# Tracked firefighting robot with water cannon

**Who and why**
- A rental firm hires these robots to fire brigades and plants, so that no one stands near a fire that may flare up or collapse.
- Crews change weekly. Units get knocked, hosed down and sent out again.

**Water**
- A fire engine feeds it through two 80 mm hoses with G3 male couplings.
- 80 L/s at 0.8 MPa; supply up to 1.2 MPa.
- Throw: 70 m.
- Aim: 160 degrees across the front, level to 75 degrees up.
- The jet must never overturn the robot.

**Moving and seeing**
- 1 m/s; climbs 25 degrees without hoses and holds there if power fails.
- Drags both charged hoses, 60 m each, over level concrete.
- 2.5 hours' mixed work per charge.
- Camera view from 1.6 m or higher; heat, gas and sound readings.

**Size and mass**
- At most 1,000 mm wide and 1,400 mm long with the cannon forward; 1,500 mm high when stowed.
- At most 600 kg dry, for the firm's tail lifts.

**Hard use**
- Electrics sealed to IP67. The robot wets itself against radiant heat while water flows.
- Covers and guards take a 300 N shove anywhere without staying bent.
- Lifted and towed with 2 t shackles, also when dead.
- Battery and main fuse reachable with the cannon in place.

**Making and money**
- 100 a year; works cost at most €45,000.
- The maker is a steel fabricator with a machine shop, which buys its castings.
- Tooling budget: €30,000 in all. Two fitters build each robot.

**Design reasoning**

## What the jet does to a 600 kg machine

At 0.8 MPa water can leave at 40 m/s, so 80 kg/s gives at most 3,200 N of recoil. The cannon's tilt axis ends up 887 mm above the floor. A level jet then tips the robot about its last wheels with 3,200 x 0.887 = 2,840 N m.

I estimate 500 kg, with the centre of mass 350 mm ahead of those wheels. That holds 500 x 9.81 x 0.35 = 1,720 N m. Even at the limits, 600 kg and 66 mm more lever, it would hold only 2,450 N m. Weight can't solve this, so the controller reads the water pressure and sets a least elevation. Raising the jet turns part of the recoil into downforce 420 mm ahead of the wheels:

- 0.4 MPa: level is allowed.
- 0.8 MPa: 38 degrees, 3,200 x (0.699 - 0.259) = 1,410 N m, a factor of 1.2.
- 1.2 MPa: 47 degrees, with the same factor.

Without pressure or signal it parks at 50 degrees. With the tilt motor dead, though, rising pressure could still tip the robot. The pedestal needs a dump valve that opens on its own pressure and tilt switches, and when power fails. It must bring the pressure down to 0.4 MPa yet keep the wetting nozzles fed; its size, its speed and the recoil of its outlet have to be worked out.

## Main choices

| Question | Chosen | Alternative, and why it loses |
|---|---|---|
| Tilting the water | Bored ball in a socket | Looped elbows keep an 80 mm bore, but need more bends and swivels |
| View from 1.6 m | Mast that rises 500 mm | A fixed mast breaks the 1,500 mm limit; an arm folded back 500 mm makes the robot 1,414 mm long |
| Track tension | Screw with two nuts | A sprung idler must resist the full reverse pull, or it yields and the lugs jump |
| Covers | Sand-cast aluminium | Press tools exceed the tooling budget; plastic softens near fire |
| Cannon's cables | Outside loops | Slip rings aren't needed for 180 degrees of pan |

## Tracks that pull hoses

Each side has five sprung lower wheels, an idler and two top rollers. All 16 wheels share one bearing size. The lower wheels hang on 15 mm trailing arms with coil-over dampers.

An eleven-tooth sprocket drives the track's central lugs at a radius of 94 mm. A bought gear motor gives 135 N m rated and 270 N m peak at 120 rpm:

- Speed: 2 x π x 0.094 x 2 rev/s = 1.18 m/s.
- Rated pull: 2 x 135 / 0.094 = 2,870 N.
- Climbing 25 degrees: 2,070 N plus about 220 N of rolling drag, or 108 N m per sprocket.
- Two charged hoses weigh about 660 kg. At a friction of 0.4 they need 2,600 N, plus 250 N of rolling drag. That only just fits.

At the peak, the sprocket's keyway carries 270 / 0.020 / (25 x 3) = 180 MPa, hence its 25 mm thickness. With 1,400 N of tension set, the outer 6009 bearing sees (2,870 + 2,800) x 133 / 66 = 11.4 kN, against about 14.6 kN static.

## From two hoses to one nozzle

Two DN80 pipes, whose G3 sockets take the couplings, meet in a 170 mm pedestal. Each carries 40 L/s at 7.5 m/s. The pan spigot has a 68 mm bore and the ball 60 mm. The ball's drive socket stands 40 mm from its centre, which leaves 10 mm of metal beside the bore.

The narrow ball is the price of this joint: water passes it at 28 m/s, and I estimate 0.3 MPa lost. In fog, the nozzle's ring gap of about 2,770 mm² needs another 0.42 MPa for 80 L/s, and little of the 0.8 MPa remains. As a jet, the water passes between the 82 mm baffle and the 100 mm bore of the sleeve, about 2,590 mm². That takes 0.48 MPa, and the jet leaves at 31 m/s. An 84 mm baffle would leave 2,330 mm² and take 0.59 MPa, so only about 76 L/s would pass. Even with 82 mm, 80 L/s fits only if ball, spigot and pipes together lose no more than 0.32 MPa, which must be measured.

Pressure lifts the cannon with 1.2 x π/4 x 80² = 6.0 kN. Six dog-point screws hold it down. If they also took the whole 600 N m of recoil, the worst would carry 5.4 kN on an 8.5 mm dog, or 96 MPa.

## Aiming and lifting

| Axis | Needs | Has |
|---|---|---|
| Pan | about 25 N m of slope load and drag, estimated | 5 x 66 x 0.4 = 132 N m |
| Tilt | 27 N m of weight and 18 N m of trunnion friction, plus seal drag, to be measured | 5 x 36 x 0.4 = 72 N m |
| Mast | under 160 N | 490 N from a Tr16x4 screw |
| Nozzle pattern | seal drag and the water's push on the fog ring, to be measured | 600 N |

The cost aim settles the aiming drives: pan and tilt each use the same worm, motor and hand wheel. The worm's lead angle is atan(2/26) = 4.4 degrees, under a friction angle of about 6.5, so it holds at rest without a brake; creep as the jet shakes it has to be tested. A pin in a groove ends the pan; the ball's neck meets its ring at the ends of tilt.

## Pieces for 100 robots a year

| Family | Material | Process and what it asks |
|---|---|---|
| Hull sides; belly, deck, lids | S355; S235 | Laser or plasma, brake, weld; pegs locate the posts and pins |
| Arms, hubs, axles | S355 | Laser and turning; hubs bored after welding |
| Wheels and caps | 6061-T6 | Turned |
| Tracks | CR rubber on steel cords | Press moulded, endless |
| Guards | 5052-H32 on S235 plates | Laser; flat |
| Covers, cannon body, sensor head | A356 | Sand cast; draft, then drilled and machined |
| Waterway | 304 | Turned, sawn and laser cut, then TIG welded |
| Ball, gear cases, nozzle | mainly 6061-T6 | Turned and milled |
| Mast tubes | 6061-T6 | Sawn and drilled |

Gear motors, dampers, worm wheels, battery, cameras and radio are bought.

## Power, wiring and heat

A 48 V, 100 Ah pack in the bow feeds a 160 A fuse, an isolator, a contactor and two drivers. The stop button cuts every drive, and spring brakes close. A stern socket releases them for towing.

Cables leave through deck glands. The head's cable hangs in a guide before the mast and pays out the lift. Cannon and head have a data bus apart from the tracks' and fused branches, so the tracks still run if a cable to either burns. Two curtain nozzles and two wide spray cones wet the robot.

## Building and servicing

Weld and coat the hull, then fit electrics, final drives, running gear and tracks. Close the lids, the rear one with the mast on it. Bolt down the waterway and plug in the bench-built cannon. Nozzle, mast head, covers and guards follow.

The front cover lifts 18 mm, over the nose panel, and slides off forward with the cannon in place. Below it, twelve screws free the lid over battery and fuse. The gear motors are harder to reach: the waterway must come off before the rear lid, with its mast, can lift.

## Check against the brief

| Target | Verdict |
|---|---|
| 80 L/s at 0.8 MPa | To be tested, with little pressure in hand: by estimate it takes 0.3 + 0.48 = 0.78 MPa as a jet and 0.3 + 0.42 = 0.72 MPa in fog. Losses in the pipes and the 68 mm spigot, where 22 m/s is 0.24 MPa of velocity head, come on top: they have to be worked out, and the bores widened to suit |
| 1.2 MPa supply | To be pressure-tested; 12 MPa of hoop stress in the pedestal |
| 70 m throw | To be tested, and at risk: 31 m/s at 45 degrees gives 31² / 9.81 = 98 m before air drag; if short, wider bores must leave the nozzle enough pressure for a larger baffle, whose narrower gap speeds up the jet |
| Aim | Travel met: 180 degrees across, 0 to 90 up. Missed for low jets above 0.4 MPa: at 0.8 MPa nothing below 38 degrees is allowed. For the buyer: is that enough, or shall folding props, which add mass, reach 1.2 x 2,840 / 4,905 = 0.69 m from the centre of mass, behind and to each side? Their feet must also grip: a level jet at 0.8 MPa pushes with 3,200 / 4,905 = 0.65 of the weight, and wet ground may not hold that |
| No overturning | Missed until the dump valve is in: it rests on the controller's firmware and a live tilt motor. The least elevations are for level ground; those for slopes have to be worked out from the height of the centre of mass. Then to be tested |
| 1 m/s; 25 degrees | Met by calculation, 1.18 m/s and 108 of 135 N m |
| Holding without power | Spring brakes fitted; to be tested |
| Dragging hoses | To be tested; above a friction of 0.4 it exceeds the motors' rating and needs slower gearing. The tracks must grip with 2,600 / 4,905 = 0.53 of the weight |
| 2.5 hours | 4.8 kWh / 1.8 kW = 2.7 h from a new pack run flat; mean draw to be tested, and the pack enlarged if cold and ageing take over 6% |
| View and readings | Met: camera at 1,762 mm, over 1,600; heat, gas and sound sensors fitted |
| Width, length, height | Met: 872 of 1,000, 1,268 of 1,400 and 1,340 of 1,500 mm |
| 600 kg dry | 500 kg estimated; to be weighed |
| IP67; self-wetting | To be tested |
| 300 N shove | To be tested; a guard's rear end may lean on the track, at about 135 MPa |
| 2 t shackles, towing when dead | Two tow eyes, two deck lugs and brake release; to be load-tested. The deck lugs' eyes stand about 30 mm above the front cover. Shorter lugs would lie under it, and someone would sling the cannon rather than take the cover off. The lugs pass through slots open to the cover's rear edge, so that it still slides off. They are 15 mm thick: if these two carry all 600 kg and the slings lean in by 30 degrees, each bends at 2,943 x 0.577 x 170 / 1,800 = 160 MPa. The cover's stiffness and the slings' way past the cannon and over the stern have to be checked |
| Battery and fuse access | Met: the 370 x 338 mm pack, with the fuse on it, passes a 380 x 350 mm hatch |
| 100 a year; €30,000 tooling | Processes suit the volume; tooling not costed, nor the two fitters' hours worked out |
| €45,000 | Not costed; served by flat-cut plate, sand castings, shared aiming drives and one wheel bearing |

The arms' pivot pins have the least reserve in the running gear: I estimate 285 MPa against a yield of 345 MPa, to be tested. Their step from 38 to 25 mm has no fillet in the model: it needs one, and its fatigue life worked out. The hull's flat walls are not proved as a flameproof enclosure, so I claim no use in explosive gas.

The model that follows has no dump valve yet. It needs one, the buyer's answer on low jets, and quotes for tooling and works cost, before its release.

design.py (build123d, millimetres) builds the pieces and their assembly, and ends with product, the parts list, where each made piece names the folder of its shop programs. Its other words: bodies: what moves as one, the first standing still; joins: how the copies of a body hold; joints: a tree, each at 0 in the pose drawn; stops: copies that meet at the end of a range; loops: pins that close a linkage; couples: gears, screws, belts and cables; rolls: how it runs on the floor; springs: their two ends; order: each copy with the way it comes from, and how far; show: about six seconds of the product at work; along: threaded on before the wire is fixed; yearly: how many are made in a year; spec: the ratings, loads, sizes and flows of such a product; drives: what moves each axis; tools: tool points with their payload; harnesses: wires and cables with their ends, holds and runs, cut to length; tolerances: datums, sizes and fits that matter, by piece. Part 1 of 5:

FILE: design.py
"""Tracked firefighting robot with water cannon. It faces -y; its left side is +x."""
from collections import namedtuple
from contextlib import contextmanager
from functools import cache
from math import acos, atan2, cos, degrees, dist, hypot, pi, radians, sin, sqrt, tan

from build123d import *


PX, NX, PY, NY, UP, DOWN = (1, 0, 0), (-1, 0, 0), (0, 1, 0), (0, -1, 0), (0, 0, 1), (0, 0, -1)
ON_BASE = (Align.CENTER, Align.CENTER, Align.MIN)
COARSE = {3: 0.5, 4: 0.7, 5: 0.8, 6: 1, 8: 1.25, 10: 1.5, 12: 1.75, 16: 2, 20: 2.5}
CLEAR = {3: 3.4, 4: 4.5, 5: 5.5, 6: 6.6, 8: 9, 10: 11}
G_QUARTER, G_THREE = (13.157, 1.337), (87.884, 2.309)  # ISO 228 pipe threads G1/4 and G3: diameter, pitch
DRAFT = tan(radians(1.5))
SEAL_LEAD = tan(radians(18))  # ISO 3601-2: the slope that leads an O-ring into its bore or onto its shaft
EDGE_BREAK = 0.3  # cut on the long plates that a hand meets, and drawn on the guards only

# A drilled hole; a turned thread; a turned shape, as (diameter, z) corners outside and inside. A third figure is the radius of an arc up to that corner.
Bore = namedtuple("Bore", "at along d depth through tap pitch thread sink ream flat", defaults=(False, 0, 0, 0, 0, False, False))
Thread = namedtuple("Thread", "male d pitch start end")
Turned = namedtuple("Turned", "outside inside threads edge", defaults=((), (), 0.5))


def steps(z, *lands):
    """Corners of a stepped shaft or bore that begins at z; each land is (diameter, where it ends)."""
    corners = []
    for d, end in lands:
        corners += [(d, z), (d, end)]
        z = end
    return corners


def polar(r, angle):
    return r * cos(radians(angle)), r * sin(radians(angle))


def bolt_circle(pcd, count, z, first=0):
    return [(*polar(pcd / 2, first + 360 * k / count), z) for k in range(count)]


def drilled(points, along, d, depth, through=True, **more):
    return [Bore(p, along, d, depth, through, **more) for p in points]


def tapped(points, along, m, thread, through=False, pitch=None, flat=False):
    pitch = pitch or COARSE[m]
    return [Bore(p, along, round(m - pitch + 0.01, 1), thread + (0 if through else 3 * pitch), through, m, pitch, thread, flat=flat) for p in points]


def countersunk(points, along, m, depth):
    return drilled(points, along, CLEAR[m], depth, sink=2.24 * m)


def counterbored(points, along, m, depth, head):
    return drilled(points, along, 1.5 * m + 2, head, False, flat=True) + drilled(points, along, CLEAR[m], depth)


DOWEL, DOWEL_SUNK, DIAMOND_D, DOWEL_POSITION = (6, 16), 9.5, 5.97, 0.03


def dowelled(points, along, depth):
    return drilled(points, along, DOWEL[0], depth, False, ream=True)


def round_about(r, z, angles, holes, *sizes, **more):
    """Holes that point at the z axis from radius r."""
    return [hole for a in angles for hole in holes([(*polar(r, a), z)], (*polar(-1, a), 0), *sizes, **more)]


def both(*points):
    """Each point and its mirror image across the centre plane."""
    return [(side * x, y, z) for x, y, z in points for side in (1, -1)]


# ---------------------------------------------------------------- Sizes: hull
HULL_X, HULL_FRONT, HULL_REAR, HULL_FLOOR, HULL_RIM, HULL_WALL = 240, -560, 555, 130, 450, 8
BAY_X, BAY_FLOOR = HULL_X - HULL_WALL, HULL_FLOOR + HULL_WALL
DECK_TOP, DECK_T, LID_T = 420, 20, 12  # heavy deck, whose screw holes are blind, and lids
LID_TOP = DECK_TOP + LID_T
BELLY_LINE = [(HULL_FRONT, HULL_RIM), (HULL_FRONT, 258), (-370, HULL_FLOOR), (495, HULL_FLOOR), (HULL_REAR, 185), (HULL_REAR, DECK_TOP)]
BELLY_BEND = 10
HATCH_X, HATCH_R, FLAME_PATH = 190, 10, 28
FRONT_HATCH, REAR_HATCH = (-515, -165), (135, 515)
SEAL_CORD, SEAL_GROOVE, SEAL_DEPTH, SEAL_OFFSET = 3, 4, 2.3, 5
LID_SCREW_OFFSET, LID_SCREW_X = 16, 66
PAN_Y, MAST_Y, PIPE_X, PIPE_Z = -15, 318, 113, 484


def lid_screws(hatch, z):
    x, front, rear = HATCH_X + LID_SCREW_OFFSET, hatch[0] - LID_SCREW_OFFSET, hatch[1] + LID_SCREW_OFFSET
    return both(*[(x, front + (rear - front) * k / 3, z) for k in range(4)], (LID_SCREW_X, front, z), (LID_SCREW_X, rear, z))


PEDESTAL_BOLTS = [polar(104, a) for a in (90, 10, 170, -40, 220, 270)]
MAST_BOLTS = [polar(54, a) for a in (45, 135, 225, 315)]
MAST_PILOT = 80
DECK_GLANDS = {"monitor": (-150, -95), "head": (-185, -20), "nose": (150, -95), "aerial": (200, -60), "stop": (175, 0)}
DECK_HOLES = (tapped(lid_screws(FRONT_HATCH, DECK_T) + lid_screws(REAR_HATCH, DECK_T), DOWN, 8, 11)
              + [hole._replace(depth=16) for hole in tapped([(x, PAN_Y + y, DECK_T) for x, y in PEDESTAL_BOLTS], DOWN, 10, 13.3)]  # 1.4 of deck stays under the drill's point
              + tapped([(*p, DECK_T) for p in DECK_GLANDS.values()], DOWN, 16, DECK_T, True, 1.5))
REAR_LID_HOLES = tapped([(x, MAST_Y + y, LID_T) for x, y in MAST_BOLTS], DOWN, 8, LID_T, True)
RAIL, RAIL_Y, RAIL_SCREWS = (400, 25, 12), (-180, 147), both((40, 0, 12), (150, 0, 12))
RAIL_TOP = BAY_FLOOR + RAIL[2]
RAIL_HOLES = tapped(RAIL_SCREWS, DOWN, 6, RAIL[2], True)
COVER_SCREW_Y, COVER_SCREW_Z, COVER_LUG = (-440, -90, 60, 480), 457.5, (30, 35, 8)
COVER_LUG_HOLES = tapped([(0, 0, COVER_LUG[2])], DOWN, 5, COVER_LUG[2], True)
NOSE_SCREWS = both((100, HULL_FRONT, 365))
SADDLE_SCREWS = both((60, HULL_REAR, 380), (150, HULL_REAR, 380))
ISOLATOR_AT, CHARGE_AT, RELEASE_AT = (0, HULL_REAR, 328), (0, HULL_REAR, 228), (0, HULL_REAR, 272)
TOW_EYE, LIFTING_LUG_AT, LIFTING_LUG_T, EYE_R, EYE_HOLE = (583, 225), (194, -106, DECK_TOP + 170), 15, 24, 22  # each takes a 2 t shackle
LUG_SLOT_GAP = 3  # round each lifting lug, where it passes through the front cover
MOTOR_REST_Y, MOTOR_REST_T = (270, 460), 6  # the gear motors lie on these ribs until their cartridges go in
WELD_PEG, WELD_HOLE = 20, 20.3  # pegs that locate welded pins in cut holes
BLIND_BOSS = Turned(steps(-HULL_WALL, (WELD_PEG, 0), (26, 18)))  # welded inside the wall, so that no screw hole opens into the bay
BLIND_BOSS_HOLES = tapped([(0, 0, -HULL_WALL)], UP, 10, 17.5)
FLANGE_D, FLANGE_GROOVE, WASHER_T = 136, (129, 123, 1.5), 2  # cartridges and mast foot seal outside their screws

# ---------------------------------------------------------------- Sizes: running gear, as (y, z)
TRACK_X, TRACK_W, BELT_T, TREAD_H, LINKS = 345, 150, 8, 12, 50
LUG_W, LUG_H, LUG_ROOT, LUG_TIP = 26, 18, 26, 12  # guide and drive lugs
CORD_W, CORD_T, CORD_PIN = 136, 2, 3  # the ply of steel cords, and the marks of the mould's pins that hold its edges
TREAD_PLAN = [(0, 17), (36, 17), (48, 11), (TRACK_W / 2, 11)]  # distance from the middle, half length
ROAD_D, ROLLER_D, IDLER_D, SPROCKET_D, SPROCKET_TEETH, SPROCKET_T = 140, 110, 180, 180, 11, 25
WHEEL_W, WHEEL_GROOVE, WHEEL_DISH = 100, 36, 8
WHEEL_X = TRACK_X - WHEEL_W / 2
ROAD_WHEELS = [(-270 + 210 * k, BELT_T + TREAD_H + ROAD_D / 2) for k in range(4)]
FIRST_WHEEL, IDLER, SPROCKET, TOP_ROLLERS = (-429, 155), (-486, 325), (472, 250), [(-184, 368), (225, 368)]
WHEEL_SPACER, WHEEL_BEARING = 24, 15  # two 6205 bearings with a spacer between them, behind a lip seal
WHEEL_SEAT = 51.98  # tight on the outer rings, which turn against the load; the bearings have C3 play for it
AXLE_SEAT, AXLE_NUT = (TRACK_X + way * (WHEEL_SPACER / 2 + WHEEL_BEARING) for way in (-1, 1))
BEARING_SPACER = Turned(steps(0, (32, WHEEL_SPACER)), steps(0, (25.2, WHEEL_SPACER)), edge=0.3)
WHEEL_FACES = {ROAD_D: (114, 98, 72), ROLLER_D: (88, 76, 63), IDLER_D: (148, 124, 84)}  # inside of the rim, hub, bolt circle
CAP_T, CAP_GROOVE, CAP_SPIGOT, CAP_SEAL = 12, 7, 9, -5


def wheel_shape(d):
    dish, disc = WHEEL_FACES[d][0], (WHEEL_W - WHEEL_GROOVE) / 2
    return Turned(steps(0, (d, disc), (d - 2 * LUG_H - 6, disc + WHEEL_GROOVE), (d, WHEEL_W)),
                  [(dish + 6, 0), (dish, WHEEL_DISH)] + steps(WHEEL_DISH, (WHEEL_SEAT, (WHEEL_W - WHEEL_SPACER) / 2), (45, (WHEEL_W + WHEEL_SPACER) / 2), (WHEEL_SEAT, AXLE_NUT - WHEEL_X), (53, WHEEL_W)), edge=1)


def wheel_holes(d):
    return tapped(bolt_circle(WHEEL_FACES[d][2], 4, WHEEL_W, 20), DOWN, 4, 10)


def cap_shape(d):
    return Turned(steps(-CAP_SPIGOT, (52.9, CAP_SEAL - 1.4), (49.9, CAP_SEAL + 1.4), (52.9, 0), (d - 2, CAP_T)), steps(-CAP_SPIGOT, (40, 5)), edge=1)


def cap_holes(d):
    return counterbored(bolt_circle(WHEEL_FACES[d][2], 4, CAP_T, 20), DOWN, 4, CAP_T, 4)


def axle_shape(x, peg):
    """A stub axle whose shoulder stands at x."""
    seat, nut = AXLE_SEAT - x, AXLE_NUT - x
    return Turned(steps(-peg, (WELD_PEG, 0), (32, seat), (25, nut - 0.5), (16.5, nut + 4), (20, nut + 26)), threads=[Thread(True, 20, 2.5, nut + 26, nut + 4)])


# Trailing arms and coil-over dampers
ARM_L, ARM_X, ARM_T, ARM_EYE, ARM_ENDS, ARM_BELLY = 120, 247, 15, (85, 32), (26, 21), -4
ARM_FACE = ARM_X + ARM_T
SHOULDER_D, SHOULDER_M, SHOULDER_THREAD = 16, 12, 18  # ISO 7379 screws carry the eyes of dampers and tensioners; they are tightened to 70 N m on bare faces
DAMPER_SHOULDER, CRANK_SHOULDER = 16, 20
ARM_HOLES = tapped([(*ARM_EYE, ARM_T)], DOWN, SHOULDER_M, ARM_T, True)
DAMPER_L, DAMPER_STROKE, DAMPER_X, SPRING_SEAT = 210, 40, ARM_FACE + DAMPER_SHOULDER / 2, 27
SPRING_D = 45
Spring = namedtuple("Spring", "piece wire coils free sag")  # sag: how much of the damper's stroke is used at rest
ROAD_SPRING, REAR_SPRING = Spring("Suspension spring", 7, 12, 172, 0), Spring("Rear suspension spring", 7, 10, 160, 20)
FRONT_SPRING = ROAD_SPRING._replace(piece="Front suspension spring", sag=18)
Station = namedtuple("Station", "wheel d droop spring pivot eye top swing")


def fitted_length(spring):
    return DAMPER_L - spring.sag - 2 * SPRING_SEAT


def hung_wheel(wheel, d, droop, lean, arm, arm_eye, lengths, spring=None):
    """A wheel whose arm hangs by droop, and whose strut rises at lean. lengths: the strut's at rest, at its longest and at its shortest."""
    pivot = Vector(wheel) - Vector(polar(arm, -droop))
    eye = pivot + Vector(arm_eye).rotate(Axis.Z, -droop)
    top = eye + Vector(polar(lengths[0], lean))
    crank, span = hypot(*arm_eye), (top - pivot).length
    rest, *ends = (degrees(acos((crank ** 2 + span ** 2 - length ** 2) / (2 * crank * span))) for length in lengths)
    return Station(wheel, d, droop, spring, *((p.X, p.Y) for p in (pivot, eye, top)), [int(100 * (rest - end)) / 100 for end in ends])


def station(wheel, d, droop, lean, spring=ROAD_SPRING):
    """One sprung wheel. It swings between the ends of its damper's stroke."""
    return hung_wheel(wheel, d, droop, lean, ARM_L, ARM_EYE, [DAMPER_L - used for used in (spring.sag, 0, DAMPER_STROKE)], spring)


# The first two wheels and the last also bear the track's pull: they ride near half stroke, and take up its slack. The last one's bump stop keeps it 6 from the sprocket's drums
STATIONS = [station(FIRST_WHEEL, ROLLER_D, 53, 45, FRONT_SPRING), station(ROAD_WHEELS[0], ROAD_D, 53, 68, FRONT_SPRING),
            *(station(wheel, ROAD_D, 45, 97) for wheel in ROAD_WHEELS[1:-1]), station(ROAD_WHEELS[-1], ROAD_D, 45, 97, REAR_SPRING)]
PIVOT_PIN = Turned(steps(-HULL_WALL, (WELD_PEG, 0), (38, 5), (24.95, 45.8)))
PIVOT_PIN_HOLES = tapped([(0, 0, PIVOT_PIN.outside[-1][1])], DOWN, 6, 12)
ARM_HUB = Turned(steps(-ARM_T - 0.5, (36, 0), (40, 22)), steps(-ARM_T - 0.5, (28, 22)))  # fillet welded on the arm's outer face; the arm's hole clears the inner bush's flange
ARM_HUB_HOLES = round_about(20, 5.2, [0], tapped, 6, 6.4, True)  # grease goes in between the two bushes
PIVOT_CAP = (44, 6)
PIVOT_CAP_HOLES = countersunk([(0, 0, PIVOT_CAP[1])], DOWN, 6, PIVOT_CAP[1])
DAMPER_BOSS = Turned(steps(-HULL_WALL, (WELD_PEG, 0), (28, ARM_FACE - HULL_X)))
DAMPER_BOSS_HOLES = [hole._replace(depth=25) for hole in tapped([(0, 0, ARM_FACE - HULL_X)], DOWN, SHOULDER_M, SHOULDER_THREAD + 3)]
# The idler's crank is held by an eye bolt, which two nuts lock to a swivel in the hull's side. They are set to 1400 N in the track
CRANK_L, CRANK_EYE, CRANK_ENDS = 62, (62, 40), (25, 22, 18)
CRANK_HOLES = tapped([(*CRANK_EYE, ARM_T)], DOWN, SHOULDER_M, ARM_T, True)
TENSIONER_X = ARM_FACE + CRANK_SHOULDER / 2
EYE_BOLT_M, EYE_BOLT_L, EYE_BOLT_HEAD, EYE_BOLT_NECK = 16, 200, (32, 17), 24  # DIN 444, threaded up to the neck
TENSIONER_L, TENSIONER_OUT, TENSIONER_IN = 125, 48, 35  # from eye to swivel, and how far the nuts wind the bolt each way
TENSIONER = hung_wheel(IDLER, IDLER_D, 88, 22, CRANK_L, CRANK_EYE, (TENSIONER_L, TENSIONER_L + TENSIONER_OUT, TENSIONER_L - TENSIONER_IN))
SWIVEL_BOSS_D, SWIVEL_BOSS_COLLAR, SWIVEL_BORE = 30, 5, 20
SWIVEL_X = HULL_X + SWIVEL_BOSS_COLLAR
SWIVEL_BOSS = Turned(steps(0, (38, SWIVEL_BOSS_COLLAR), (SWIVEL_BOSS_D, 38)), steps(0, (SWIVEL_BORE, 32)))  # blind, so that the bay stays shut
SWIVEL, SWIVEL_FLATS = Turned(steps(-30, (SWIVEL_BORE - 0.2, 0), (32, 42))), (20, 9)  # across the nuts' flats, and where these begin
SWIVEL_HOLES = drilled([(SWIVEL_FLATS[0] / 2, 0, TENSIONER_X - SWIVEL_X)], NX, EYE_BOLT_M + 0.5, SWIVEL_FLATS[0])
ARM_AXLE, ROLLER_AXLE = axle_shape(ARM_FACE, ARM_T), axle_shape(HULL_X, HULL_WALL)

# Final drive, along x from the hull's side
CARTRIDGE_PCD, CARTRIDGE_FLANGE, CARTRIDGE_HOLE = 108, 12, 90
DRIVE_BEARINGS, DRIVE_SEAL, DRIVE_SEAT, DRIVE_END = (-36, 30), 49, 62, 148
CARTRIDGE = Turned(steps(-45, (89.7, 0), (FLANGE_D, CARTRIDGE_FLANGE), (90, 58)), steps(-45, (75, -38.7), (78, -36.05), (75, 46), (62, 58)))
CARTRIDGE_HOLES = drilled(bolt_circle(CARTRIDGE_PCD, 6, CARTRIDGE_FLANGE), DOWN, CLEAR[8], CARTRIDGE_FLANGE)
DRIVE_SHAFT = Turned(steps(-160, (39.93, -46), (45, -20), (52, 30), (45, DRIVE_SEAT), (39.93, DRIVE_END - 1)))
DRIVE_SHAFT_HOLES = tapped([(0, 0, DRIVE_END - 1)], DOWN, 10, 22)
DRIVE_KEY, DRIVE_KEY_FLOOR, DRIVE_KEY_TOP, DRIVE_KEYS_AT = (12, 8, 70), 15, 23.3, (-103, TRACK_X - HULL_X)  # DIN 6885 on 40 mm
DRUM_W = (DRIVE_END - DRIVE_SEAT - SPROCKET_T) / 2
DRUM_GAP, TOOTH_ROOT_R = 31, 3.5  # the track's lugs run between the two rims and clear the fillets of the teeth
SPROCKET_DRUM = Turned(steps(0, (120, (DRUM_GAP - SPROCKET_T) / 2), (SPROCKET_D, DRUM_W)), steps(0, (40, DRUM_W)))
END_PLATE = (64, 10)
END_PLATE_HOLES = countersunk([(0, 0, END_PLATE[1])], DOWN, 10, END_PLATE[1])
SIDE_HOLES = drilled([(SPROCKET[0] + y, SPROCKET[1] + z, top) for y, z, top in bolt_circle(CARTRIDGE_PCD, 6, HULL_WALL)], DOWN, CLEAR[8], HULL_WALL)

# Side guards: a red shell on a white plate; corners are (y, z, radius)
GUARD_GAP = 3  # to the edge of a track that has run outward as far as its lugs let it
GUARD_X, GUARD_PLATE_T, GUARD_SHELL_T = TRACK_X + (TRACK_W + WHEEL_GROOVE - LUG_W) / 2 + GUARD_GAP, 2, 6
GUARD_POSTS = [(-300, 228), (30, 320), (250, 285)]
GUARD_SHELL = [(-514, 350, 40), (2, 380, 4500), (392, 352, 1000), (546, 315, 55), (544, 258, 3), (-50, 221, 70), (-129, 76, 55), (-375, 80, 75)]
GUARD_PLATE = [(-368, 340, 20), (352, 340, 100), (532, 298, 20), (549, 262, 30), (504, 149, 50), (-368, 116, 20)]
GUARD_POST = Turned(steps(-HULL_WALL, (WELD_PEG, 0), (25, GUARD_X - HULL_X)))
GUARD_POST_HOLES = tapped([(0, 0, GUARD_X - HULL_X)], DOWN, 6, 14)


def guard_holes(side):  # flush heads, painted over
    return countersunk([(side * y, z, GUARD_SHELL_T) for y, z in GUARD_POSTS], DOWN, 6, GUARD_SHELL_T)


# ---------------------------------------------------------------- Sizes: covers and nose
COVER_WALL, COVER_SEAM = 6, 1
COVER_BOW = [(HULL_FRONT, HULL_RIM), (-559.6, 466), (-550, 481), (-535, 483)]
COVER_SHOULDER = [COVER_BOW[-1], (-385, 515), (-170, 549), (0, 567), (185, 573)]
COVER_TAIL_TOP = 540
COVER_STERN = [COVER_SHOULDER[-1], (206, COVER_TAIL_TOP), (480, COVER_TAIL_TOP), (553.5, 505), (HULL_REAR, HULL_RIM)]
COVER_FLANK = [(HULL_X, HULL_RIM), (239.6, 465), (237.3, 468), (229, 580)]  # half section, (x, z)
COVER_FLANK_INSIDE = [(233.3, HULL_RIM), (232.9, 466), (231.5, 470), (222.5, 580)]
COVER_SHIM = 1  # between lug and skirt; picked from 0.2 to 1.8 to suit the casting
RIDGE_ROWS = [(-539, 139, 500, 138, 542), (-400, 152, 505, 135, 559), (-250, 164, 532, 132, 574), (-15, 166, 560, 128, 590), (200, 164, 567, 126, 591)]  # y, foot x and z, top x and z
RIDGE_END = [(168, 600), (200, 552)]
NOSE_X, NOSE_FRONT, NOSE_CREASE, NOSE_CHIN = 140, -580, 467, 331
RECESS_X, RECESS_BACK, RECESS_FLOOR = 130, -544, 474
CAMERA_Z, CAMERA_BARREL_D = 521, 88
LAMP_X, LAMP_Y, LAMP_Z, LAMP_D, FAIRING_R = 193, -518, 513, 42, 27
PORT_X, PORT_Z = 80, 507
COLLAR_D, COLLAR_TOP, COLLAR_HOLE = 260, 618, 174
TUNNEL_R, TUNNEL_GAP = 55, 47  # over the feed pipes
COVER_POSTS, COVER_POST = [(45, 225), (35, 460)], (20, COVER_TAIL_TOP - COVER_WALL - LID_TOP)  # the rear cover's halves part on the centre line and draw off sideways
COVER_POST_HOLES = tapped([(0, 0, COVER_POST[1])], DOWN, 6, 14)
SPOT_FACE = (13, 1.5)  # under each screw head on the cast skin: diameter, depth
STOP_AT, STOP_LUG_R = (203, 577, 497), 23
AERIAL_AT, AERIAL_TIP = (190, 385, COVER_TAIL_TOP), 1040
MONITOR_SOCKET = (-190, 240, COVER_TAIL_TOP)
RECESS_NORMAL, RECESS_INWARD = (0, -1, DRAFT), (0, 1, -DRAFT)


def on_recess(x, z):
    return x, RECESS_BACK + (z - RECESS_FLOOR) * DRAFT, z


def cover_screws(stations, sides=(1, -1)):
    skirt = HULL_X - (COVER_SCREW_Z - HULL_RIM) * DRAFT
    return [hole for side in sides for hole in countersunk([(side * skirt, y, COVER_SCREW_Z) for y in stations], (-side, 0, 0), 5, 9)]


LAMPS = both((LAMP_X, LAMP_Y, LAMP_Z))
FRONT_COVER_HOLES = (cover_screws(COVER_SCREW_Y[:2]) + drilled([on_recess(0, CAMERA_Z)], RECESS_INWARD, 30.5, 8, flat=True)
                     + drilled(LAMPS + [on_recess(-PORT_X, PORT_Z)], RECESS_INWARD, 20.5, 8) + drilled([on_recess(PORT_X, PORT_Z)], RECESS_INWARD, 12.5, 8))
POST_SCREWS = {side: [(side * x, y, COVER_TAIL_TOP) for x, y in COVER_POSTS] for side in (1, -1)}
SPOT_FACES = {side: drilled(points, DOWN, *SPOT_FACE, False, flat=True) for side, points in POST_SCREWS.items()}
REAR_COVER_HOLES = {side: cover_screws(COVER_SCREW_Y[2:], [side]) + drilled(POST_SCREWS[side], DOWN, 7.5, 7) + drilled(units, DOWN, d, 7)
                    for side, units, d in ((1, [AERIAL_AT, STOP_AT], 16.5), (-1, [MONITOR_SOCKET], 20.5))}
NOSE_DIMPLES = [(14 * i, NOSE_FRONT, 375 + 14 * k) for i in range(-8, 9) for k in range(6)]
NOSE_PANEL_HOLES = tapped(NOSE_SCREWS, NY, 8, 14, flat=True) + drilled([p for p in NOSE_DIMPLES], PY, 2, 1, False, flat=True)
CAMERA_BARREL = Turned(steps(0, (CAMERA_BARREL_D, 10)), steps(0, (30.5, 10)), edge=1)
CAMERA_BEZEL = Turned([(76, 0), (76, 3), (72, 5)], steps(0, (30.5, 5)))
HEAD_BEZEL = Turned([(112, 0), (112, 8), (104, 12)], steps(0, (45.5, 4)) + [(68, 4), (72, 12)])
CAMERA_BEZEL_GROOVE, HEAD_BEZEL_GROOVE = (42, 36, 1.5), (55, 49, 1.5)  # O-rings seal the bezels on the sensor head's wall

# ---------------------------------------------------------------- Sizes: pedestal and feed pipes
PEDESTAL_D, PEDESTAL_WALL, PEDESTAL_TOP, PEDESTAL_CAP_T, PEDESTAL_FOOT = 170, 8, 700, 20, (236, 12)
PEDESTAL_BASE = DECK_TOP + PEDESTAL_FOOT[1]
PEDESTAL_L = PEDESTAL_TOP - PEDESTAL_CAP_T - PEDESTAL_BASE
PIPE_D, PIPE_WALL, PIPE_SPLAY, PIPE_START, PIPE_END = 88.9, 3.2, 40, 64, 578  # DN80 pipes
PIPE_KNEE = PIPE_X / sin(radians(PIPE_SPLAY))
PIPE_KNEE_Y = PAN_Y + PIPE_X / tan(radians(PIPE_SPLAY))
PIPE_HOLE = PIPE_D + 0.4
FOOT_SCALLOP = (134, 45)  # distance and radius of the foot's cut-outs, which let the torch in under the pipes
# Two fans wet mast and stern. Two wide cones, ahead to left and right, screen nose, battery bay and tracks from the fire
CURTAIN_HOLES, SPRAY_HOLES, GAUGE_HOLES = (round_about(PEDESTAL_D / 2, z - PEDESTAL_BASE, angles, tapped, G_QUARTER[0], 8.5, True, G_QUARTER[1])
                                           for z, angles in ((655, (65, 165)), (655, (230, 310)), (500, (245,))))
PEDESTAL_HOLES = CURTAIN_HOLES + SPRAY_HOLES + GAUGE_HOLES
PEDESTAL_CAP = Turned(steps(-40, (104, -26), (153.7, -PEDESTAL_CAP_T), (PEDESTAL_D, 0)), [(80, -40), (80, -24.5), (83, -23)] + steps(-23, (90, 0)))
PAN_STOP_R, PAN_STOP_PIN, PAN_STOP_SUNK, PAN_STOP_GROOVE, PAN_TRAVEL = 65, (8, 20), 12.5, (9, 6), 90  # a pin in a groove ends the pan half a degree past its travel
PAN_STOP_HOLES = drilled([(0, PAN_STOP_R, 0)], DOWN, PAN_STOP_PIN[0] - 0.02, PAN_STOP_SUNK + 0.5, False, ream=True)  # reamed under size, to grip the pin
DOG_ANGLES, DOG_Z, DOG_HEAD, DOG = range(0, 360, 60), -10, 64.5, (8.5, 6)  # six dog-point screws hold the monitor down against 6 kN of lift and 600 N m of recoil
PEDESTAL_CAP_HOLES = round_about(PEDESTAL_D / 2, DOG_Z, DOG_ANGLES, drilled, 13, 20, False, flat=True) + round_about(PEDESTAL_D / 2 - 20, DOG_Z, DOG_ANGLES, tapped, 12, 21, True)
INLET_SOCKET = Turned(steps(-6, (104, 36)), steps(-6, (PIPE_HOLE, 0), (82.5, 16), (89, 20), (G_THREE[0], 33.6), (96, 36)), [Thread(False, *G_THREE, 33.6, 20)])
INLET_SOCKET_HOLES = tapped([(52, 0, 8)], NX, G_QUARTER[0], 12, True, G_QUARTER[1])
SADDLE = (336, 362, 8)  # width, lower edge, thickness

# ---------------------------------------------------------------- Sizes
PAN, ELEVATION, SOCKET_ANGLE, TILT_LEAN = 14, 10, 45, 10
BALL_AHEAD, BALL_Z, BALL_D, WATERWAY = 45, 887, 136, 60
MODULE, WORM_D, PAN_TEETH, TILT_TEETH, WHEEL_FACE, BACKLASH = 2, 26, 66, 36, 20, 0.3
WORM_LEAD, WORM_ROOT, HOB_R = pi * MODULE, WORM_D / 2 - 1.2 * MODULE, WORM_D / 2 + 1.2 * MODULE
PAN_CENTRES, TILT_CENTRES = ((WORM_D + MODULE * teeth) / 2 for teeth in (PAN_TEETH, TILT_TEETH))
WORM_BOX, WORM_MOTOR, WORM_END, WORM_FAR, WORM_HALF = 56, -76, 49, 28, 17  # the box's width across the worm; the others along the worm from the mesh
SPINDLE_SEAL, SPINDLE_SEAL_D, SPINDLE_MOUTH, ANVIL_WAY, MOTOR_GROOVE = WORM_FAR + 13, 22, 24, 19, (42, 36, 1.5)
MOTOR_D, MOTOR_L, MOTOR_FLANGE, MOTOR_BOLT = 56, 111, 6, 23
MOTOR_OUTLET = (34, 0, 18 - MOTOR_L)
MOTOR_BOLTS = [(a * MOTOR_BOLT, b * MOTOR_BOLT) for a in (1, -1) for b in (1, -1)]
WORM = Turned(steps(WORM_MOTOR + 4.5, (20, WORM_MOTOR + 11), (23, -29), (20, -WORM_HALF), (WORM_D + 2 * MODULE, WORM_HALF), (17.5, WORM_FAR), (12, WORM_FAR + 10.5), (9.97, 78)))
WORM_HOLES = drilled([(0, 0, WORM_MOTOR + 4.5)], UP, 12.02, 28, False, ream=True) + tapped([(11.5, 0, WORM_MOTOR + 22)], NX, 5, 6.2, True)
HAND_WHEEL_AT = 58  # one turned hand wheel, close to its case, serves both axes
HAND_WHEEL = Turned(steps(0, (22, 10), (56, 20)), steps(0, (10, 20)), edge=1)
HAND_WHEEL_HOLES = tapped([(11, 0, 5)], NX, 5, 6.8, True) + drilled(bolt_circle(36, 5, 20, 36), DOWN, 12, 10)
SPINDLE_FLAT = 4.2


def worm_bores(x, z):
    """The seat of a worm's bearings, which stand face to face between its floor and the motor's pilot, and the way out for its spindle, which passes an anvil sleeve."""
    mouth = [(x, WORM_MOTOR, z)]
    return (drilled(mouth, PY, 32, WORM_FAR + 10 - WORM_MOTOR, False, ream=True, flat=True) + drilled(mouth, PY, ANVIL_WAY, WORM_END + 2 - WORM_MOTOR, False, flat=True)
            + tapped([(x + a, WORM_MOTOR, z + b) for a, b in MOTOR_BOLTS], PY, 4, 11))


def grease_hole(x, z):
    return tapped([(x + WORM_BOX / 2, 0, z)], NX, 6, 12.5, True)


# Pan swivel, in z from the pedestal's top
PAN_D, PAN_LOW, PAN_HIGH, PAN_MESH, PAN_BEARINGS, PAN_CLIP, PAN_SEAL = 168, 2, 90, 62, (6, 31), 44, 96
PAN_SCREWS = [polar(77, a) for a in (60, 120, 180, 240, 300)]
SPIGOT_SEAL, SPIGOT_BORE = -32, 68
PAN_SPIGOT = Turned(steps(-39, (79.92, SPIGOT_SEAL - 2), (75.2, SPIGOT_SEAL + 2), (79.92, -22), (89.9, 0), (104, 1.5), (100, 6), (90, 43.5), (87.9, 68), (82, 71.5), (85, 83),
                          (79.7, PAN_SEAL - 2), (75.2, PAN_SEAL + 2), (79.7, 103)),
                    [(76, -39), (70, -36), *steps(-31, (SPIGOT_BORE, 103))], [Thread(True, 85, 2, 83, 71.5)])
PAN_SPIGOT_HOLES = round_about(44.95, DOG_Z, [a - PAN for a in DOG_ANGLES], drilled, DOG[0] + 0.1, DOG[1], False)  # drilled in its own pedestal, through a bush in each M12 hole
PAN_KEY, PAN_KEY_FLOOR, PAN_KEY_TOP, PAN_KEY_AT = (8, 7, 20), 40, 47.3, 56
PAN_HOUSING = Turned(steps(PAN_LOW, (PAN_D, PAN_HIGH)), steps(PAN_LOW, (108, 6), (115, PAN_CLIP), (119, PAN_CLIP + 2.65), (115, 51), (140, PAN_HIGH)))
JUNCTION_FLAT = 80
JUNCTION_SCREWS = both((20, JUNCTION_FLAT, PAN_MESH))
PAN_CASE_PORTS = grease_hole(PAN_CENTRES, PAN_MESH) + round_about(PAN_D / 2, 55, [150], tapped, 6, 14.5, True)  # the second lets out spent grease, and water if the swivel leaks
PAN_HOUSING_HOLES = (worm_bores(PAN_CENTRES, PAN_MESH) + counterbored([(*p, PAN_LOW) for p in PAN_SCREWS], UP, 6, PAN_HIGH - PAN_LOW, 6)
                     + tapped(JUNCTION_SCREWS, NY, 4, 8.5, flat=True))
PAN_INNER_SPACER, PAN_OUTER_SPACER = (Turned(steps(0, (outer, 12)), steps(0, (inner, 12)), edge=0.3) for outer, inner in ((97, 90.1), (114.9, 108)))
PAN_WHEEL = Turned(steps(PAN_CLIP - PAN_MESH, (99, -WHEEL_FACE / 2), (MODULE * (PAN_TEETH + 2.5), WHEEL_FACE / 2)), steps(PAN_CLIP - PAN_MESH, (88, WHEEL_FACE / 2)))

# Monitor body, in z from its foot; the socket's sizes run along its axis from the ball's centre
BODY_BALL = (0, -BALL_AHEAD, BALL_Z - PEDESTAL_TOP - PAN_HIGH)
SOCKET = Plane(BODY_BALL, x_dir=PX, z_dir=(0, *polar(1, 180 - SOCKET_ANGLE)))
RING_D, RING_BACK, RING_FRONT, RING_FLAT, RING_PCD = 170, -16, 19, 80, 154  # a plain turned ring, set at mid travel so that the jet reaches 90 degrees
RING_SCREWS = [polar(RING_PCD / 2, up + lean) for up in (90, 270) for lean in (-67.5, -34, 34, 67.5)]  # clear of the ball's neck
BODY_WALL, BODY_PILOT, BODY_SEAT = 8, (139.9, 4), (86, 14)
SWIVEL_LINER = Turned(steps(-BODY_PILOT[1], (BODY_SEAT[0] + 0.09, BODY_SEAT[1])), [(82, -BODY_PILOT[1]), *steps(-1, (80, BODY_SEAT[1]))])  # the pan seal runs on it
BODY_RISER = [(PAN_D, 0), (PAN_D - 2, 14), (108, 18), (94, 30), (92, 70)]
BODY_FLANGE = [(RING_D, RING_BACK), (RING_D - 2, -36), (140, -42)]
BODY_CHAMBERS = [(tuple(SOCKET.from_local_coords((0, 0, -24))), 64), ((0, 5, 72), 50)]  # centre, radius
BODY_MOUTH, BODY_SEAL = (131.8, -25), (137.8, RING_BACK - 4.6)
RING_DOWELS = [(0, way * RING_PCD / 2, RING_BACK) for way in (1, -1)]  # they centre the ball in its seal
BODY_HOLES = (tapped([(*p, 0) for p in PAN_SCREWS], UP, 6, 9.6, flat=True)
              + tapped([tuple(SOCKET.from_local_coords((*p, RING_BACK))) for p in RING_SCREWS], tuple(-SOCKET.z_dir), 6, 13.6, flat=True)
              + dowelled([tuple(SOCKET.from_local_coords(p)) for p in RING_DOWELS], tuple(-SOCKET.z_dir), 10))
# The ring's lip backs the seal, and its mouth stops the ball's neck just past 0 and 90 degrees
BALL_RING = Turned(steps(RING_BACK, (RING_D, RING_FRONT)), [(132.8, RING_BACK), (134.8, -11), (136.2, -5.5), *steps(0, (BALL_D + 1, RING_FRONT))], edge=1)
TILT_BOX_SCREWS, TILT_BOX_DOWELS = ([(-RING_FLAT, way * y, way * z) for way in (1, -1)] for y, z in ((20, 0), (18, 10)))
BALL_RING_HOLES = (counterbored([(*p, RING_FRONT) for p in RING_SCREWS], DOWN, 6, RING_FRONT - RING_BACK, 7) + tapped(TILT_BOX_SCREWS, PX, 6, 10.2, flat=True)
                   + drilled([(RING_FLAT, 0, 0)], NX, 23, 15, ream=True) + drilled([(-RING_FLAT, 0, 0)], PX, 28, 15, ream=True, flat=True)
                   + dowelled(TILT_BOX_DOWELS, PX, 10) + dowelled(RING_DOWELS, UP, 7))
NECK_D, NECK_SHOULDER, NECK_SEAL, NECK_END, BALL_FLAT = 70, 117, 122.5, 128, 66.5
NECK_LAND, NECK_LEAD = 65.9, 2.5  # the land that the nozzle's O-ring seals on, and the length of its lead-in
BALL_BACK = -sqrt(BALL_D ** 2 - (WATERWAY + 1) ** 2) / 2
BALL = Turned([(WATERWAY + 1, BALL_BACK), (BALL_D, 0, BALL_D / 2), (NECK_D, sqrt(BALL_D ** 2 - NECK_D ** 2) / 2, BALL_D / 2), (NECK_D, NECK_SHOULDER),
               *steps(NECK_SHOULDER, (NECK_LAND, NECK_END - NECK_LEAD)), (NECK_LAND - 2 * NECK_LEAD * SEAL_LEAD, NECK_END)],
              steps(BALL_BACK, (WATERWAY, 100)) + [(62, NECK_END)], [Thread(True, NECK_D, 2, NECK_SHOULDER, 97)])
TANG, TANG_R, TANG_FLOOR, TRUNNION_SEAT, TRUNNION_SCREW = 19.5, 3.5, 40, 45, 77  # the tilt shaft's square end drives the ball, with 80 MPa at the peak
BALL_HOLES = drilled([(BALL_FLAT, 0, 0)], NX, 20, BALL_FLAT - TRUNNION_SEAT, False, ream=True, flat=True) + tapped([(TRUNNION_SEAT, 0, 0)], NX, 6, 9.6, flat=True)
TRUNNION = Turned(steps(TRUNNION_SEAT, (19.96, RING_FLAT + 0.15), (28, RING_FLAT + 4)), steps(TRUNNION_SEAT, (6.6, TRUNNION_SCREW), (11, RING_FLAT + 4)))

# Tilt drive, in z outward from the ring's flat
TILT_BOX_R, TILT_POCKET, TILT_FLOOR, TILT_ROOF, TILT_COVER_SEAL, TILT_COVER_T = 49, 80, 14, 47.3, 52, 6
TILT_COVER_SCREWS = [polar(44.5, a) for a in (65, 140, 220, 295)]
TILT_FIXING, TILT_DOWELS = ([tuple(Vector(z, y, level).rotate(Axis.Z, SOCKET_ANGLE - TILT_LEAN)) for _, y, z in points] for points, level in ((TILT_BOX_SCREWS, TILT_FLOOR), (TILT_BOX_DOWELS, 0)))
TILT_HOUSING_HOLES = (worm_bores(TILT_CENTRES, WORM_BOX / 2) + counterbored(TILT_FIXING, DOWN, 6, TILT_FLOOR, 6.5) + drilled([(0, 0, TILT_FLOOR)], DOWN, 25.5, TILT_FLOOR, flat=True)
                      + tapped([(*p, WORM_BOX) for p in TILT_COVER_SCREWS], DOWN, 4, 12) + dowelled(TILT_DOWELS, UP, 7) + drilled([(0, 0, 0)], UP, 29, 3.3, False, flat=True))
TILT_CASE_PORTS = grease_hole(TILT_CENTRES, WORM_BOX / 2)
TILT_WHEEL = Turned(steps(-13.7, (40, -WHEEL_FACE / 2), (MODULE * (TILT_TEETH + 2.5), WHEEL_FACE / 2), (40, 19)), steps(-13.7, (25, 19)))
TILT_SHAFT = Turned(steps(TANG_FLOOR + 0.5 - RING_FLAT, (24.96, TILT_ROOF + 10.2)))  # it runs in two bushes, one in the ring and one in the cover
TILT_COVER = Turned(steps(TILT_ROOF, (TILT_POCKET - 0.08, TILT_COVER_SEAL - 2), (75.2, TILT_COVER_SEAL + 2), (TILT_POCKET - 0.08, WORM_BOX), (2 * TILT_BOX_R + 2, WORM_BOX + TILT_COVER_T)),
                    steps(TILT_ROOF, (28, TILT_ROOF + 10.7)))
TILT_COVER_HOLES = drilled([(*p, WORM_BOX + TILT_COVER_T) for p in TILT_COVER_SCREWS], DOWN, CLEAR[4], TILT_COVER_T)
TILT_KEY, TILT_KEY_FLOOR, TILT_KEY_TOP, TILT_KEY_AT = (8, 7, 32), 8.5, 15.8, (TILT_FLOOR + TILT_ROOF) / 2  # DIN 6885 on 25 mm

# Nozzle, in z along the jet from the ball's centre
# Drawn back, the fog ring's cone begins at the barrel's lip and leads a sheet of 100 degrees into the teeth; pushed out, its bore stands 22 past the baffle and closes the jet
SPIDER_AT, SPIDER_T, NECK_LOCK, BARREL_SEAL, BARREL_LIP, SLEEVE_STROKE, SLEEVE_SEAL = 180, 12, 107, 212, 397, 40, 350
NOZZLE_BASE = Turned([(88, 100), (88, 128), (124, 154), (124, 216)],
                     steps(100, (NECK_D, 113), (71, NECK_SHOULDER), (66, NECK_SEAL - 2), (70.7, NECK_SEAL + 2), (66, NECK_END)) + steps(176, (80, SPIDER_AT), (92, 191), (97, 194.5), (96, 206.5), (100, 216)),
                     [Thread(False, NECK_D, 2, 100, 113), Thread(False, 96, 2, 206.5, 194.5)])
BRACKET_FLAT, BRACKET_T, BRACKET_SCREWS = 60, 6, (160, 174)
NOZZLE_BASE_HOLES = tapped([(0, -BRACKET_FLAT, z) for z in BRACKET_SCREWS], PY, 6, 12, flat=True) + tapped([(0, 44, NECK_LOCK)], NY, 5, 9.5, True)
NOZZLE_LUG, NOZZLE_LUG_FLOOR, NOZZLE_LUG_AT, NOZZLE_LUG_ANGLES = (12, 10, 36), 59, 186, (45, 225)  # for a hose spanner; width, height and length, as of a key
NOZZLE_LUG_SCREWS = round_about(NOZZLE_LUG_FLOOR, NOZZLE_LUG_AT, NOZZLE_LUG_ANGLES, tapped, 4, 7.2, flat=True)
NOZZLE_LUG_HOLES = counterbored([(0, 0, NOZZLE_LUG[1])], DOWN, 4, NOZZLE_LUG[1], 4)
NOZZLE_BARREL = Turned(steps(SPIDER_AT + SPIDER_T, (96, 204.5), (93, 207.5), (99.9, BARREL_SEAL - 2), (95.2, BARREL_SEAL + 2), (99.9, 216.5), (114, 249), (99.9, SLEEVE_SEAL - 2), (95.2, SLEEVE_SEAL + 2), (99.9, BARREL_LIP)),
                       [(80, SPIDER_AT + SPIDER_T), (80, BARREL_LIP - 6), (92, BARREL_LIP)], [Thread(True, 96, 2, SPIDER_AT + SPIDER_T, 204.5)])
SPIDER = (91.6, 80, 22, 6)  # outside, inside, hub, arm
FOG_BACK, FOG_FACE, FOG_D, FOG_TEETH, FOG_SLOT, FOG_SLOT_DEPTH = 376, 420, 178, 36, 6, 8
SLEEVE = Turned(steps(250, (118, FOG_BACK), (107, FOG_BACK + 4), (110, 394)), steps(250, (100.1, 394)), [Thread(True, 110, 2, 394, FOG_BACK + 4)])
SLEEVE_HOLES = round_about(59, 300, [55], tapped, 6, 9.2, True)  # greases the slide, behind its seal
FOG_RING = Turned([(172, FOG_BACK), (FOG_D, FOG_BACK + 14), (FOG_D, FOG_FACE - 3), (FOG_D - 6, FOG_FACE)], steps(FOG_BACK, (110, 391), (111, 395), (101, BARREL_LIP)) + [(134, FOG_FACE - FOG_SLOT_DEPTH - 1), (138, FOG_FACE)],
                  [Thread(False, 110, 2, FOG_BACK, 391)])
PUSH_ROD_Y = -78
FOG_RING_HOLES = tapped([(0, PUSH_ROD_Y, FOG_BACK)], UP, 8, 14)
BAFFLE_BACK, BAFFLE_FACE = BARREL_LIP - 10, BARREL_LIP + 18
STEM = Turned(steps(SPIDER_AT + SPIDER_T, (16, BAFFLE_BACK + 4)))
STEM_HOLES = tapped([(0, 0, SPIDER_AT + SPIDER_T)], UP, 8, 17) + tapped([(0, 0, BAFFLE_BACK + 4)], DOWN, 8, 17)
BAFFLE = Turned([(24, BAFFLE_BACK), (82, BARREL_LIP + 9), (82, BAFFLE_FACE - 2), (78, BAFFLE_FACE)], steps(BAFFLE_BACK, (16.1, BAFFLE_BACK + 4), (9, BAFFLE_FACE)))
BAFFLE_HOLES = drilled(bolt_circle(48, 3, BAFFLE_FACE, 110), DOWN, 6, 4, False)  # for a pin spanner
ACTUATOR_SCREWS, JET_CAMERA_SCREWS = [(-31, 207), (26, 313), (-26, 313)], [(-64, 232), (-64, 272)]  # (x, z)
ACTUATOR_OUTLET, ACTUATOR_SOCKET, JET_CAMERA_OUTLET = (30, -80, 205), (-20, -124, 207), (-64, -90, 210)
BRACKET_OUTLINE = [(-15, 150, 4), (15, 150, 4), (38, 215, 10), (38, 323, 6), (-38, 323, 6), (-74, 280, 10), (-74, 222, 10)]
BRACKET_HOLES = tapped([(*p, BRACKET_T) for p in ACTUATOR_SCREWS], DOWN, 5, BRACKET_T, True)

# ---------------------------------------------------------------- Sizes: mast
MAST_STROKE, COLUMN_D, COLUMN_WALL, COLUMN_BASE, COLUMN_TOP = 500, 80, 5, LID_TOP + 12, 1150
RAM_D, RAM_WALL, RAM_BASE, RAM_TOP = 50, 4, 540, 1184
FOOT_BOTTOM, FOOT_TOP, FOOT_SCREW_Z, COUPLING_AT, COUPLING_LOCK, SCREW_SHOULDER = 408, 496, 466, 416, 38, 484
MAST_FOOT = Turned(steps(FOOT_BOTTOM, (MAST_PILOT - 0.4, LID_TOP), (FLANGE_D, COLUMN_BASE), (69.7, FOOT_TOP)),
                   steps(FOOT_BOTTOM, (32.05, FOOT_BOTTOM + 5), (28, SCREW_SHOULDER - 10), (32, SCREW_SHOULDER), (33.7, SCREW_SHOULDER + 1.3), (32, FOOT_TOP)))
MAST_COUPLING = Turned(steps(0, (26, 52), (17, 58)), steps(0, (12.03, 58)))  # its nose bears on the inner ring when the screw pulls
MAST_COUPLING_HOLES = tapped([(13, 0, 10), (13, 0, COUPLING_LOCK)], NX, 5, 7.7, True)
SCREW_JOURNAL, SCREW_SPOT = 12, (6, 2)  # the upper set screw stands in a spot of this diameter and depth, which takes the lead screw's pull
LEAD_SCREW_HOLES = drilled([(SCREW_JOURNAL / 2, 0, COUPLING_AT + COUPLING_LOCK)], NX, *SCREW_SPOT, False, flat=True)
FOOT_ANGLES = (90, 210, 330)
MAST_FOOT_HOLES = (drilled([(*p, COLUMN_BASE) for p in MAST_BOLTS], DOWN, CLEAR[8], 12) + tapped([(*p, FOOT_BOTTOM) for p in MOTOR_BOLTS], UP, 4, 11)
                   + round_about(34.85, FOOT_SCREW_Z, FOOT_ANGLES, tapped, 6, 13) + round_about(34.85, COUPLING_AT + COUPLING_LOCK, [0], tapped, 8, 22, True))
YOKE_SCREW_Z, YOKE_LOCK_Z = (551, 1140), (548, 1136)
COLUMN_HOLES = round_about(COLUMN_D / 2, FOOT_SCREW_Z, FOOT_ANGLES, drilled, CLEAR[6], 6) + round_about(COLUMN_D / 2, YOKE_LOCK_Z[1], (0, 180), drilled, 5.2, 6)
PISTON_TOP, PISTON_SCREW_Z, RAM_CAP_SCREW_Z, HEAD_PLATE_Z = 560, 551, 1176, 1194
PISTON = Turned(steps(520, (69.5, PISTON_TOP)), steps(520, (28, RAM_BASE), (50.2, PISTON_TOP)), [Thread(False, 28, 1.5, 520, RAM_BASE)], 1)
PISTON_HOLES = round_about(34.75, PISTON_SCREW_Z, (0, 180), counterbored, 4, 10, 5)
RAM_HOLES = [hole for z in (PISTON_SCREW_Z, RAM_CAP_SCREW_Z) for hole in round_about(RAM_D / 2, z, (0, 180), tapped, 4, 4.3, True)]
MAST_BUSH = Turned(steps(PISTON_TOP + MAST_STROKE, (69.7, COLUMN_TOP), (79.5, COLUMN_TOP + 5)), steps(PISTON_TOP + MAST_STROKE, (50.4, COLUMN_TOP + 5)))
RAM_CAP = Turned(steps(1165, (69.5, HEAD_PLATE_Z)), steps(1165, (50.2, RAM_TOP), (30, HEAD_PLATE_Z)))
RAM_CAP_SCREWS = [polar(29.5, a) for a in (270, 30, 150)]
RAM_CAP_HOLES = round_about(34.75, RAM_CAP_SCREW_Z, (0, 180), counterbored, 4, 10, 5) + tapped([(*p, HEAD_PLATE_Z) for p in RAM_CAP_SCREWS], DOWN, 5, 11)
GUIDE_Y, GUIDE_D, GUIDE_WALL, GUIDE_ROD_D, GUIDE_ROD_L = 78, 40, 3, 20, 590
YOKE_R, YOKE_TAIL_R, YOKE_NOSE, YOKE_W, YOKE_WAIST, YOKE_SCREW_Y, CABLE_HOLE_Y = 45, 24, -88, 46, 34, -80, -60
TOP_YOKE, LOW_YOKE = (1123, 1165), (535, 560)
GUIDE_BASE, GUIDE_TOP = LOW_YOKE[0] + 10, TOP_YOKE[0] + 15


def yoke_holes(level, top, height):
    sides = [tapped([(side * YOKE_W / 2, YOKE_SCREW_Y, YOKE_SCREW_Z[level])], (-side, 0, 0), 5, 9)[0] for side in (1, -1)]
    return sides + round_about(YOKE_R, YOKE_LOCK_Z[level], (0, 180), tapped, 5, 5.2, True) + drilled([(0, CABLE_HOLE_Y, top)], DOWN, 24, height, sink=26)


LOW_YOKE_HOLES = yoke_holes(0, LOW_YOKE[1], 25) + drilled([(0, GUIDE_Y, GUIDE_BASE)], DOWN, 10, 10)
TOP_YOKE_HOLES = yoke_holes(1, TOP_YOKE[1], 42) + drilled([(0, GUIDE_Y, TOP_YOKE[1])], DOWN, 23, 27, ream=True)
GUIDE_ROD_HOLES = tapped([(0, 0, 0)], DOWN, 8, 16)
DUCT_T, DUCT_BEND, DUCT_FRONT, DUCT_BACK, DUCT_CHEEK, DUCT_FLARE, DUCT_KNEE, DUCT_TOP, DUCT_FOOT = 2, 2, -147, -70, -34.5, 26, 930, 1120, 596
# The guide's cheeks reach back to the column; the cable's loop hangs between them from the foot of the conduit, and never leaves them
DUCT_SIDE = [(DUCT_FRONT, DUCT_FOOT, 2), (-128, DUCT_FOOT, 4), (-100, 543, 4), (DUCT_BACK, 543, 4), (DUCT_BACK, LOW_YOKE[1] + 3, 4), (DUCT_CHEEK, LOW_YOKE[1] + 3, 4), (DUCT_CHEEK, DUCT_TOP, 4),
             (DUCT_BACK, DUCT_TOP, 4), (DUCT_BACK, 1152, 4), (-92, 1152, 4), (-100, DUCT_TOP, 6), (DUCT_FRONT - DUCT_FLARE, DUCT_TOP, 2), (DUCT_FRONT, DUCT_KNEE, DUCT_BEND)]
DUCT_WINDOW, DUCT_WINDOWS_AT = [(-135, 0, 2), (-90, 32, 2), (-90, 68, 2), (-135, 42, 2)], (602, 745, 912)
DUCT_STAGGER = 48  # the right side's windows lie further back
DUCT_CLIPS = [(-79, 700), (-79, 870), (-79, 1040), (-139, 1040)]
DUCT_TIE_SLOTS = [(y + way * 3.5, z) for y, z in DUCT_CLIPS for way in (1, -1)]
HEAD_X, HEAD_FRONT, HEAD_BACK, HEAD_PLATE_T, HEAD_WALL, HEAD_CAMERA_Z, HEAD_HUMP = 68, -113, 92, 6, 6, 1262, 64
HEAD_BASE = HEAD_PLATE_Z + HEAD_PLATE_T
HEAD_ROOF = [(HEAD_FRONT - 10, 1303), (-13, 1340), (HEAD_BACK + 10, 1322)]
HEAD_SCREWS = both(*[(HEAD_X - 9, y, HEAD_BASE) for y in (HEAD_FRONT + 9, (HEAD_FRONT + HEAD_BACK) / 2, HEAD_BACK - 9)])
HEAD_SEAL_CORD, HEAD_GROOVE = 2, (2.5, 1.55)  # under the middle of the faced rim
CONDUIT_D, CONDUIT_WALL, CONDUIT_L, CONDUIT_THREAD = 20, 3, 545, 14  # it carries the head's cable through the upper yoke over the whole lift


def on_head(x, z, end=HEAD_FRONT):
    return x, end + (z - HEAD_BASE) * DRAFT * (1 if end < 0 else -1), z


SOUND_PORT_AT = on_head(-41, 1211)
HEAD_HOLES = (tapped(HEAD_SCREWS, UP, 5, 11) + tapped([SOUND_PORT_AT], RECESS_INWARD, 12, 7, True, 1) + drilled([on_head(0, HEAD_CAMERA_Z)], RECESS_INWARD, 45.5, 7, flat=True)
              + drilled([on_head(0, HEAD_CAMERA_Z + 10, HEAD_BACK)], (0, -1, -DRAFT), 30.5, 7, flat=True))
GAS_Y = 50
GAS_SCREWS, GAS_HEADS = both((48, GAS_Y, HEAD_PLATE_T)), both((32, 6, 0))
GAS_SEALS = [(x, GAS_Y + y, HEAD_PLATE_T) for x, y, _ in GAS_HEADS]  # the detector's sintered heads stand out into the air through O-rings
GAS_HEAD_D, GAS_SEAT_D, GAS_SEAT_DEPTH, GAS_SEAT_LEAD = 14, 17, 4.3, 1.8  # each ring's seat opens to more than the free ring's 18
HEAD_PLATE_HOLES = (tapped([(0, CABLE_HOLE_Y, HEAD_PLATE_T)], DOWN, CONDUIT_D, HEAD_PLATE_T, True, 1.5) + tapped(GAS_SCREWS, DOWN, 4, HEAD_PLATE_T, True)
                    + drilled(GAS_SEALS, DOWN, GAS_SEAT_D, GAS_SEAT_DEPTH, False, flat=True) + drilled(GAS_SEALS, DOWN, 14.5, HEAD_PLATE_T))

# ---------------------------------------------------------------- Sizes: electrics
CONTROL_T = 6
CONTROL_TOP = RAIL_TOP + CONTROL_T
CONTROL_REAR, CONTROL_SLOT = 154, 8.4  # two slots in the rear edge slide under headed studs
CONTROL_OUTLINE = [(-185, CONTROL_REAR, 10), (-185, -160, 6), (-60, -160, 6), (-60, -191, 6), (60, -191, 6), (60, -160, 6), (185, -160, 6), (185, CONTROL_REAR, 10)]
BATTERY_X, BATTERY_FRONT, BATTERY_BACK, BATTERY_TOP, BATTERY_LEDGE = 185, -507, -231, 400, (-281, 345)  # fuse and shrouded terminals stand on the ledge, right under the hatch
BATTERY_SIDE = [(BATTERY_BACK, BAY_FLOOR), (BATTERY_BACK, BATTERY_LEDGE[1]), BATTERY_LEDGE, (BATTERY_LEDGE[0], BATTERY_TOP), (BATTERY_FRONT, BATTERY_TOP), (BATTERY_FRONT, 239), (-358, BAY_FLOOR)]
FUSE_AT, BATTERY_HANDLES = (30, -256, BATTERY_LEDGE[1]), both((115, -345, BATTERY_TOP))
EAR, EAR_T = 7, 4  # each unit has two screw ears along its length
Unit = namedtuple("Unit", "length width height")
DRIVER, POWER_BOX, FUSE, CONVERTER, RADIO, FAN = Unit(140, 92, 55), Unit(120, 60, 60), Unit(64, 30, 35), Unit(80, 70, 35), Unit(70, 44, 70), Unit(80, 25, 80)
UNITS = {"left driver": (DRIVER, 136, 50, 90), "right driver": (DRIVER, -136, 50, 90), "power box": (POWER_BOX, 0, -80, 0),
         "converter": (CONVERTER, -135, -98, 90), "radio": (RADIO, 132, -72, 0), "fan": (FAN, 0, -140, 0)}  # size, x, y, turn
FUSE_SCREWS = [(FUSE_AT[0] + way * (FUSE.length / 2 + EAR), *FUSE_AT[1:]) for way in (1, -1)]


def ears(name):
    size, x, y, turn = UNITS[name]
    return [(x + u, y + v) for u, v in (polar(way * (size.length / 2 + EAR), turn) for way in (1, -1))]


BOARD, BOARD_Y, STANDOFF = (140, 160, 1.6), 52, 10
BOARD_HOLES = [(x, y) for x in (-64, 64) for y in (-74, 0, 74)]
CAN, BUS, AUX = ["CANH", "CANL"], ["BUS_A", "BUS_B"], ["+24V", "GND"]
MONITOR_AUX, NOSE_AUX, HEAD_AUX = ([f"{branch}_24V", "GND"] for branch in ("MONITOR", "NOSE", "HEAD"))
VIDEO = {camera: [f"{camera.upper()}_VIDEO_{leg}" for leg in "PN"] for camera in ("jet", "nose", "head", "front", "rear")}
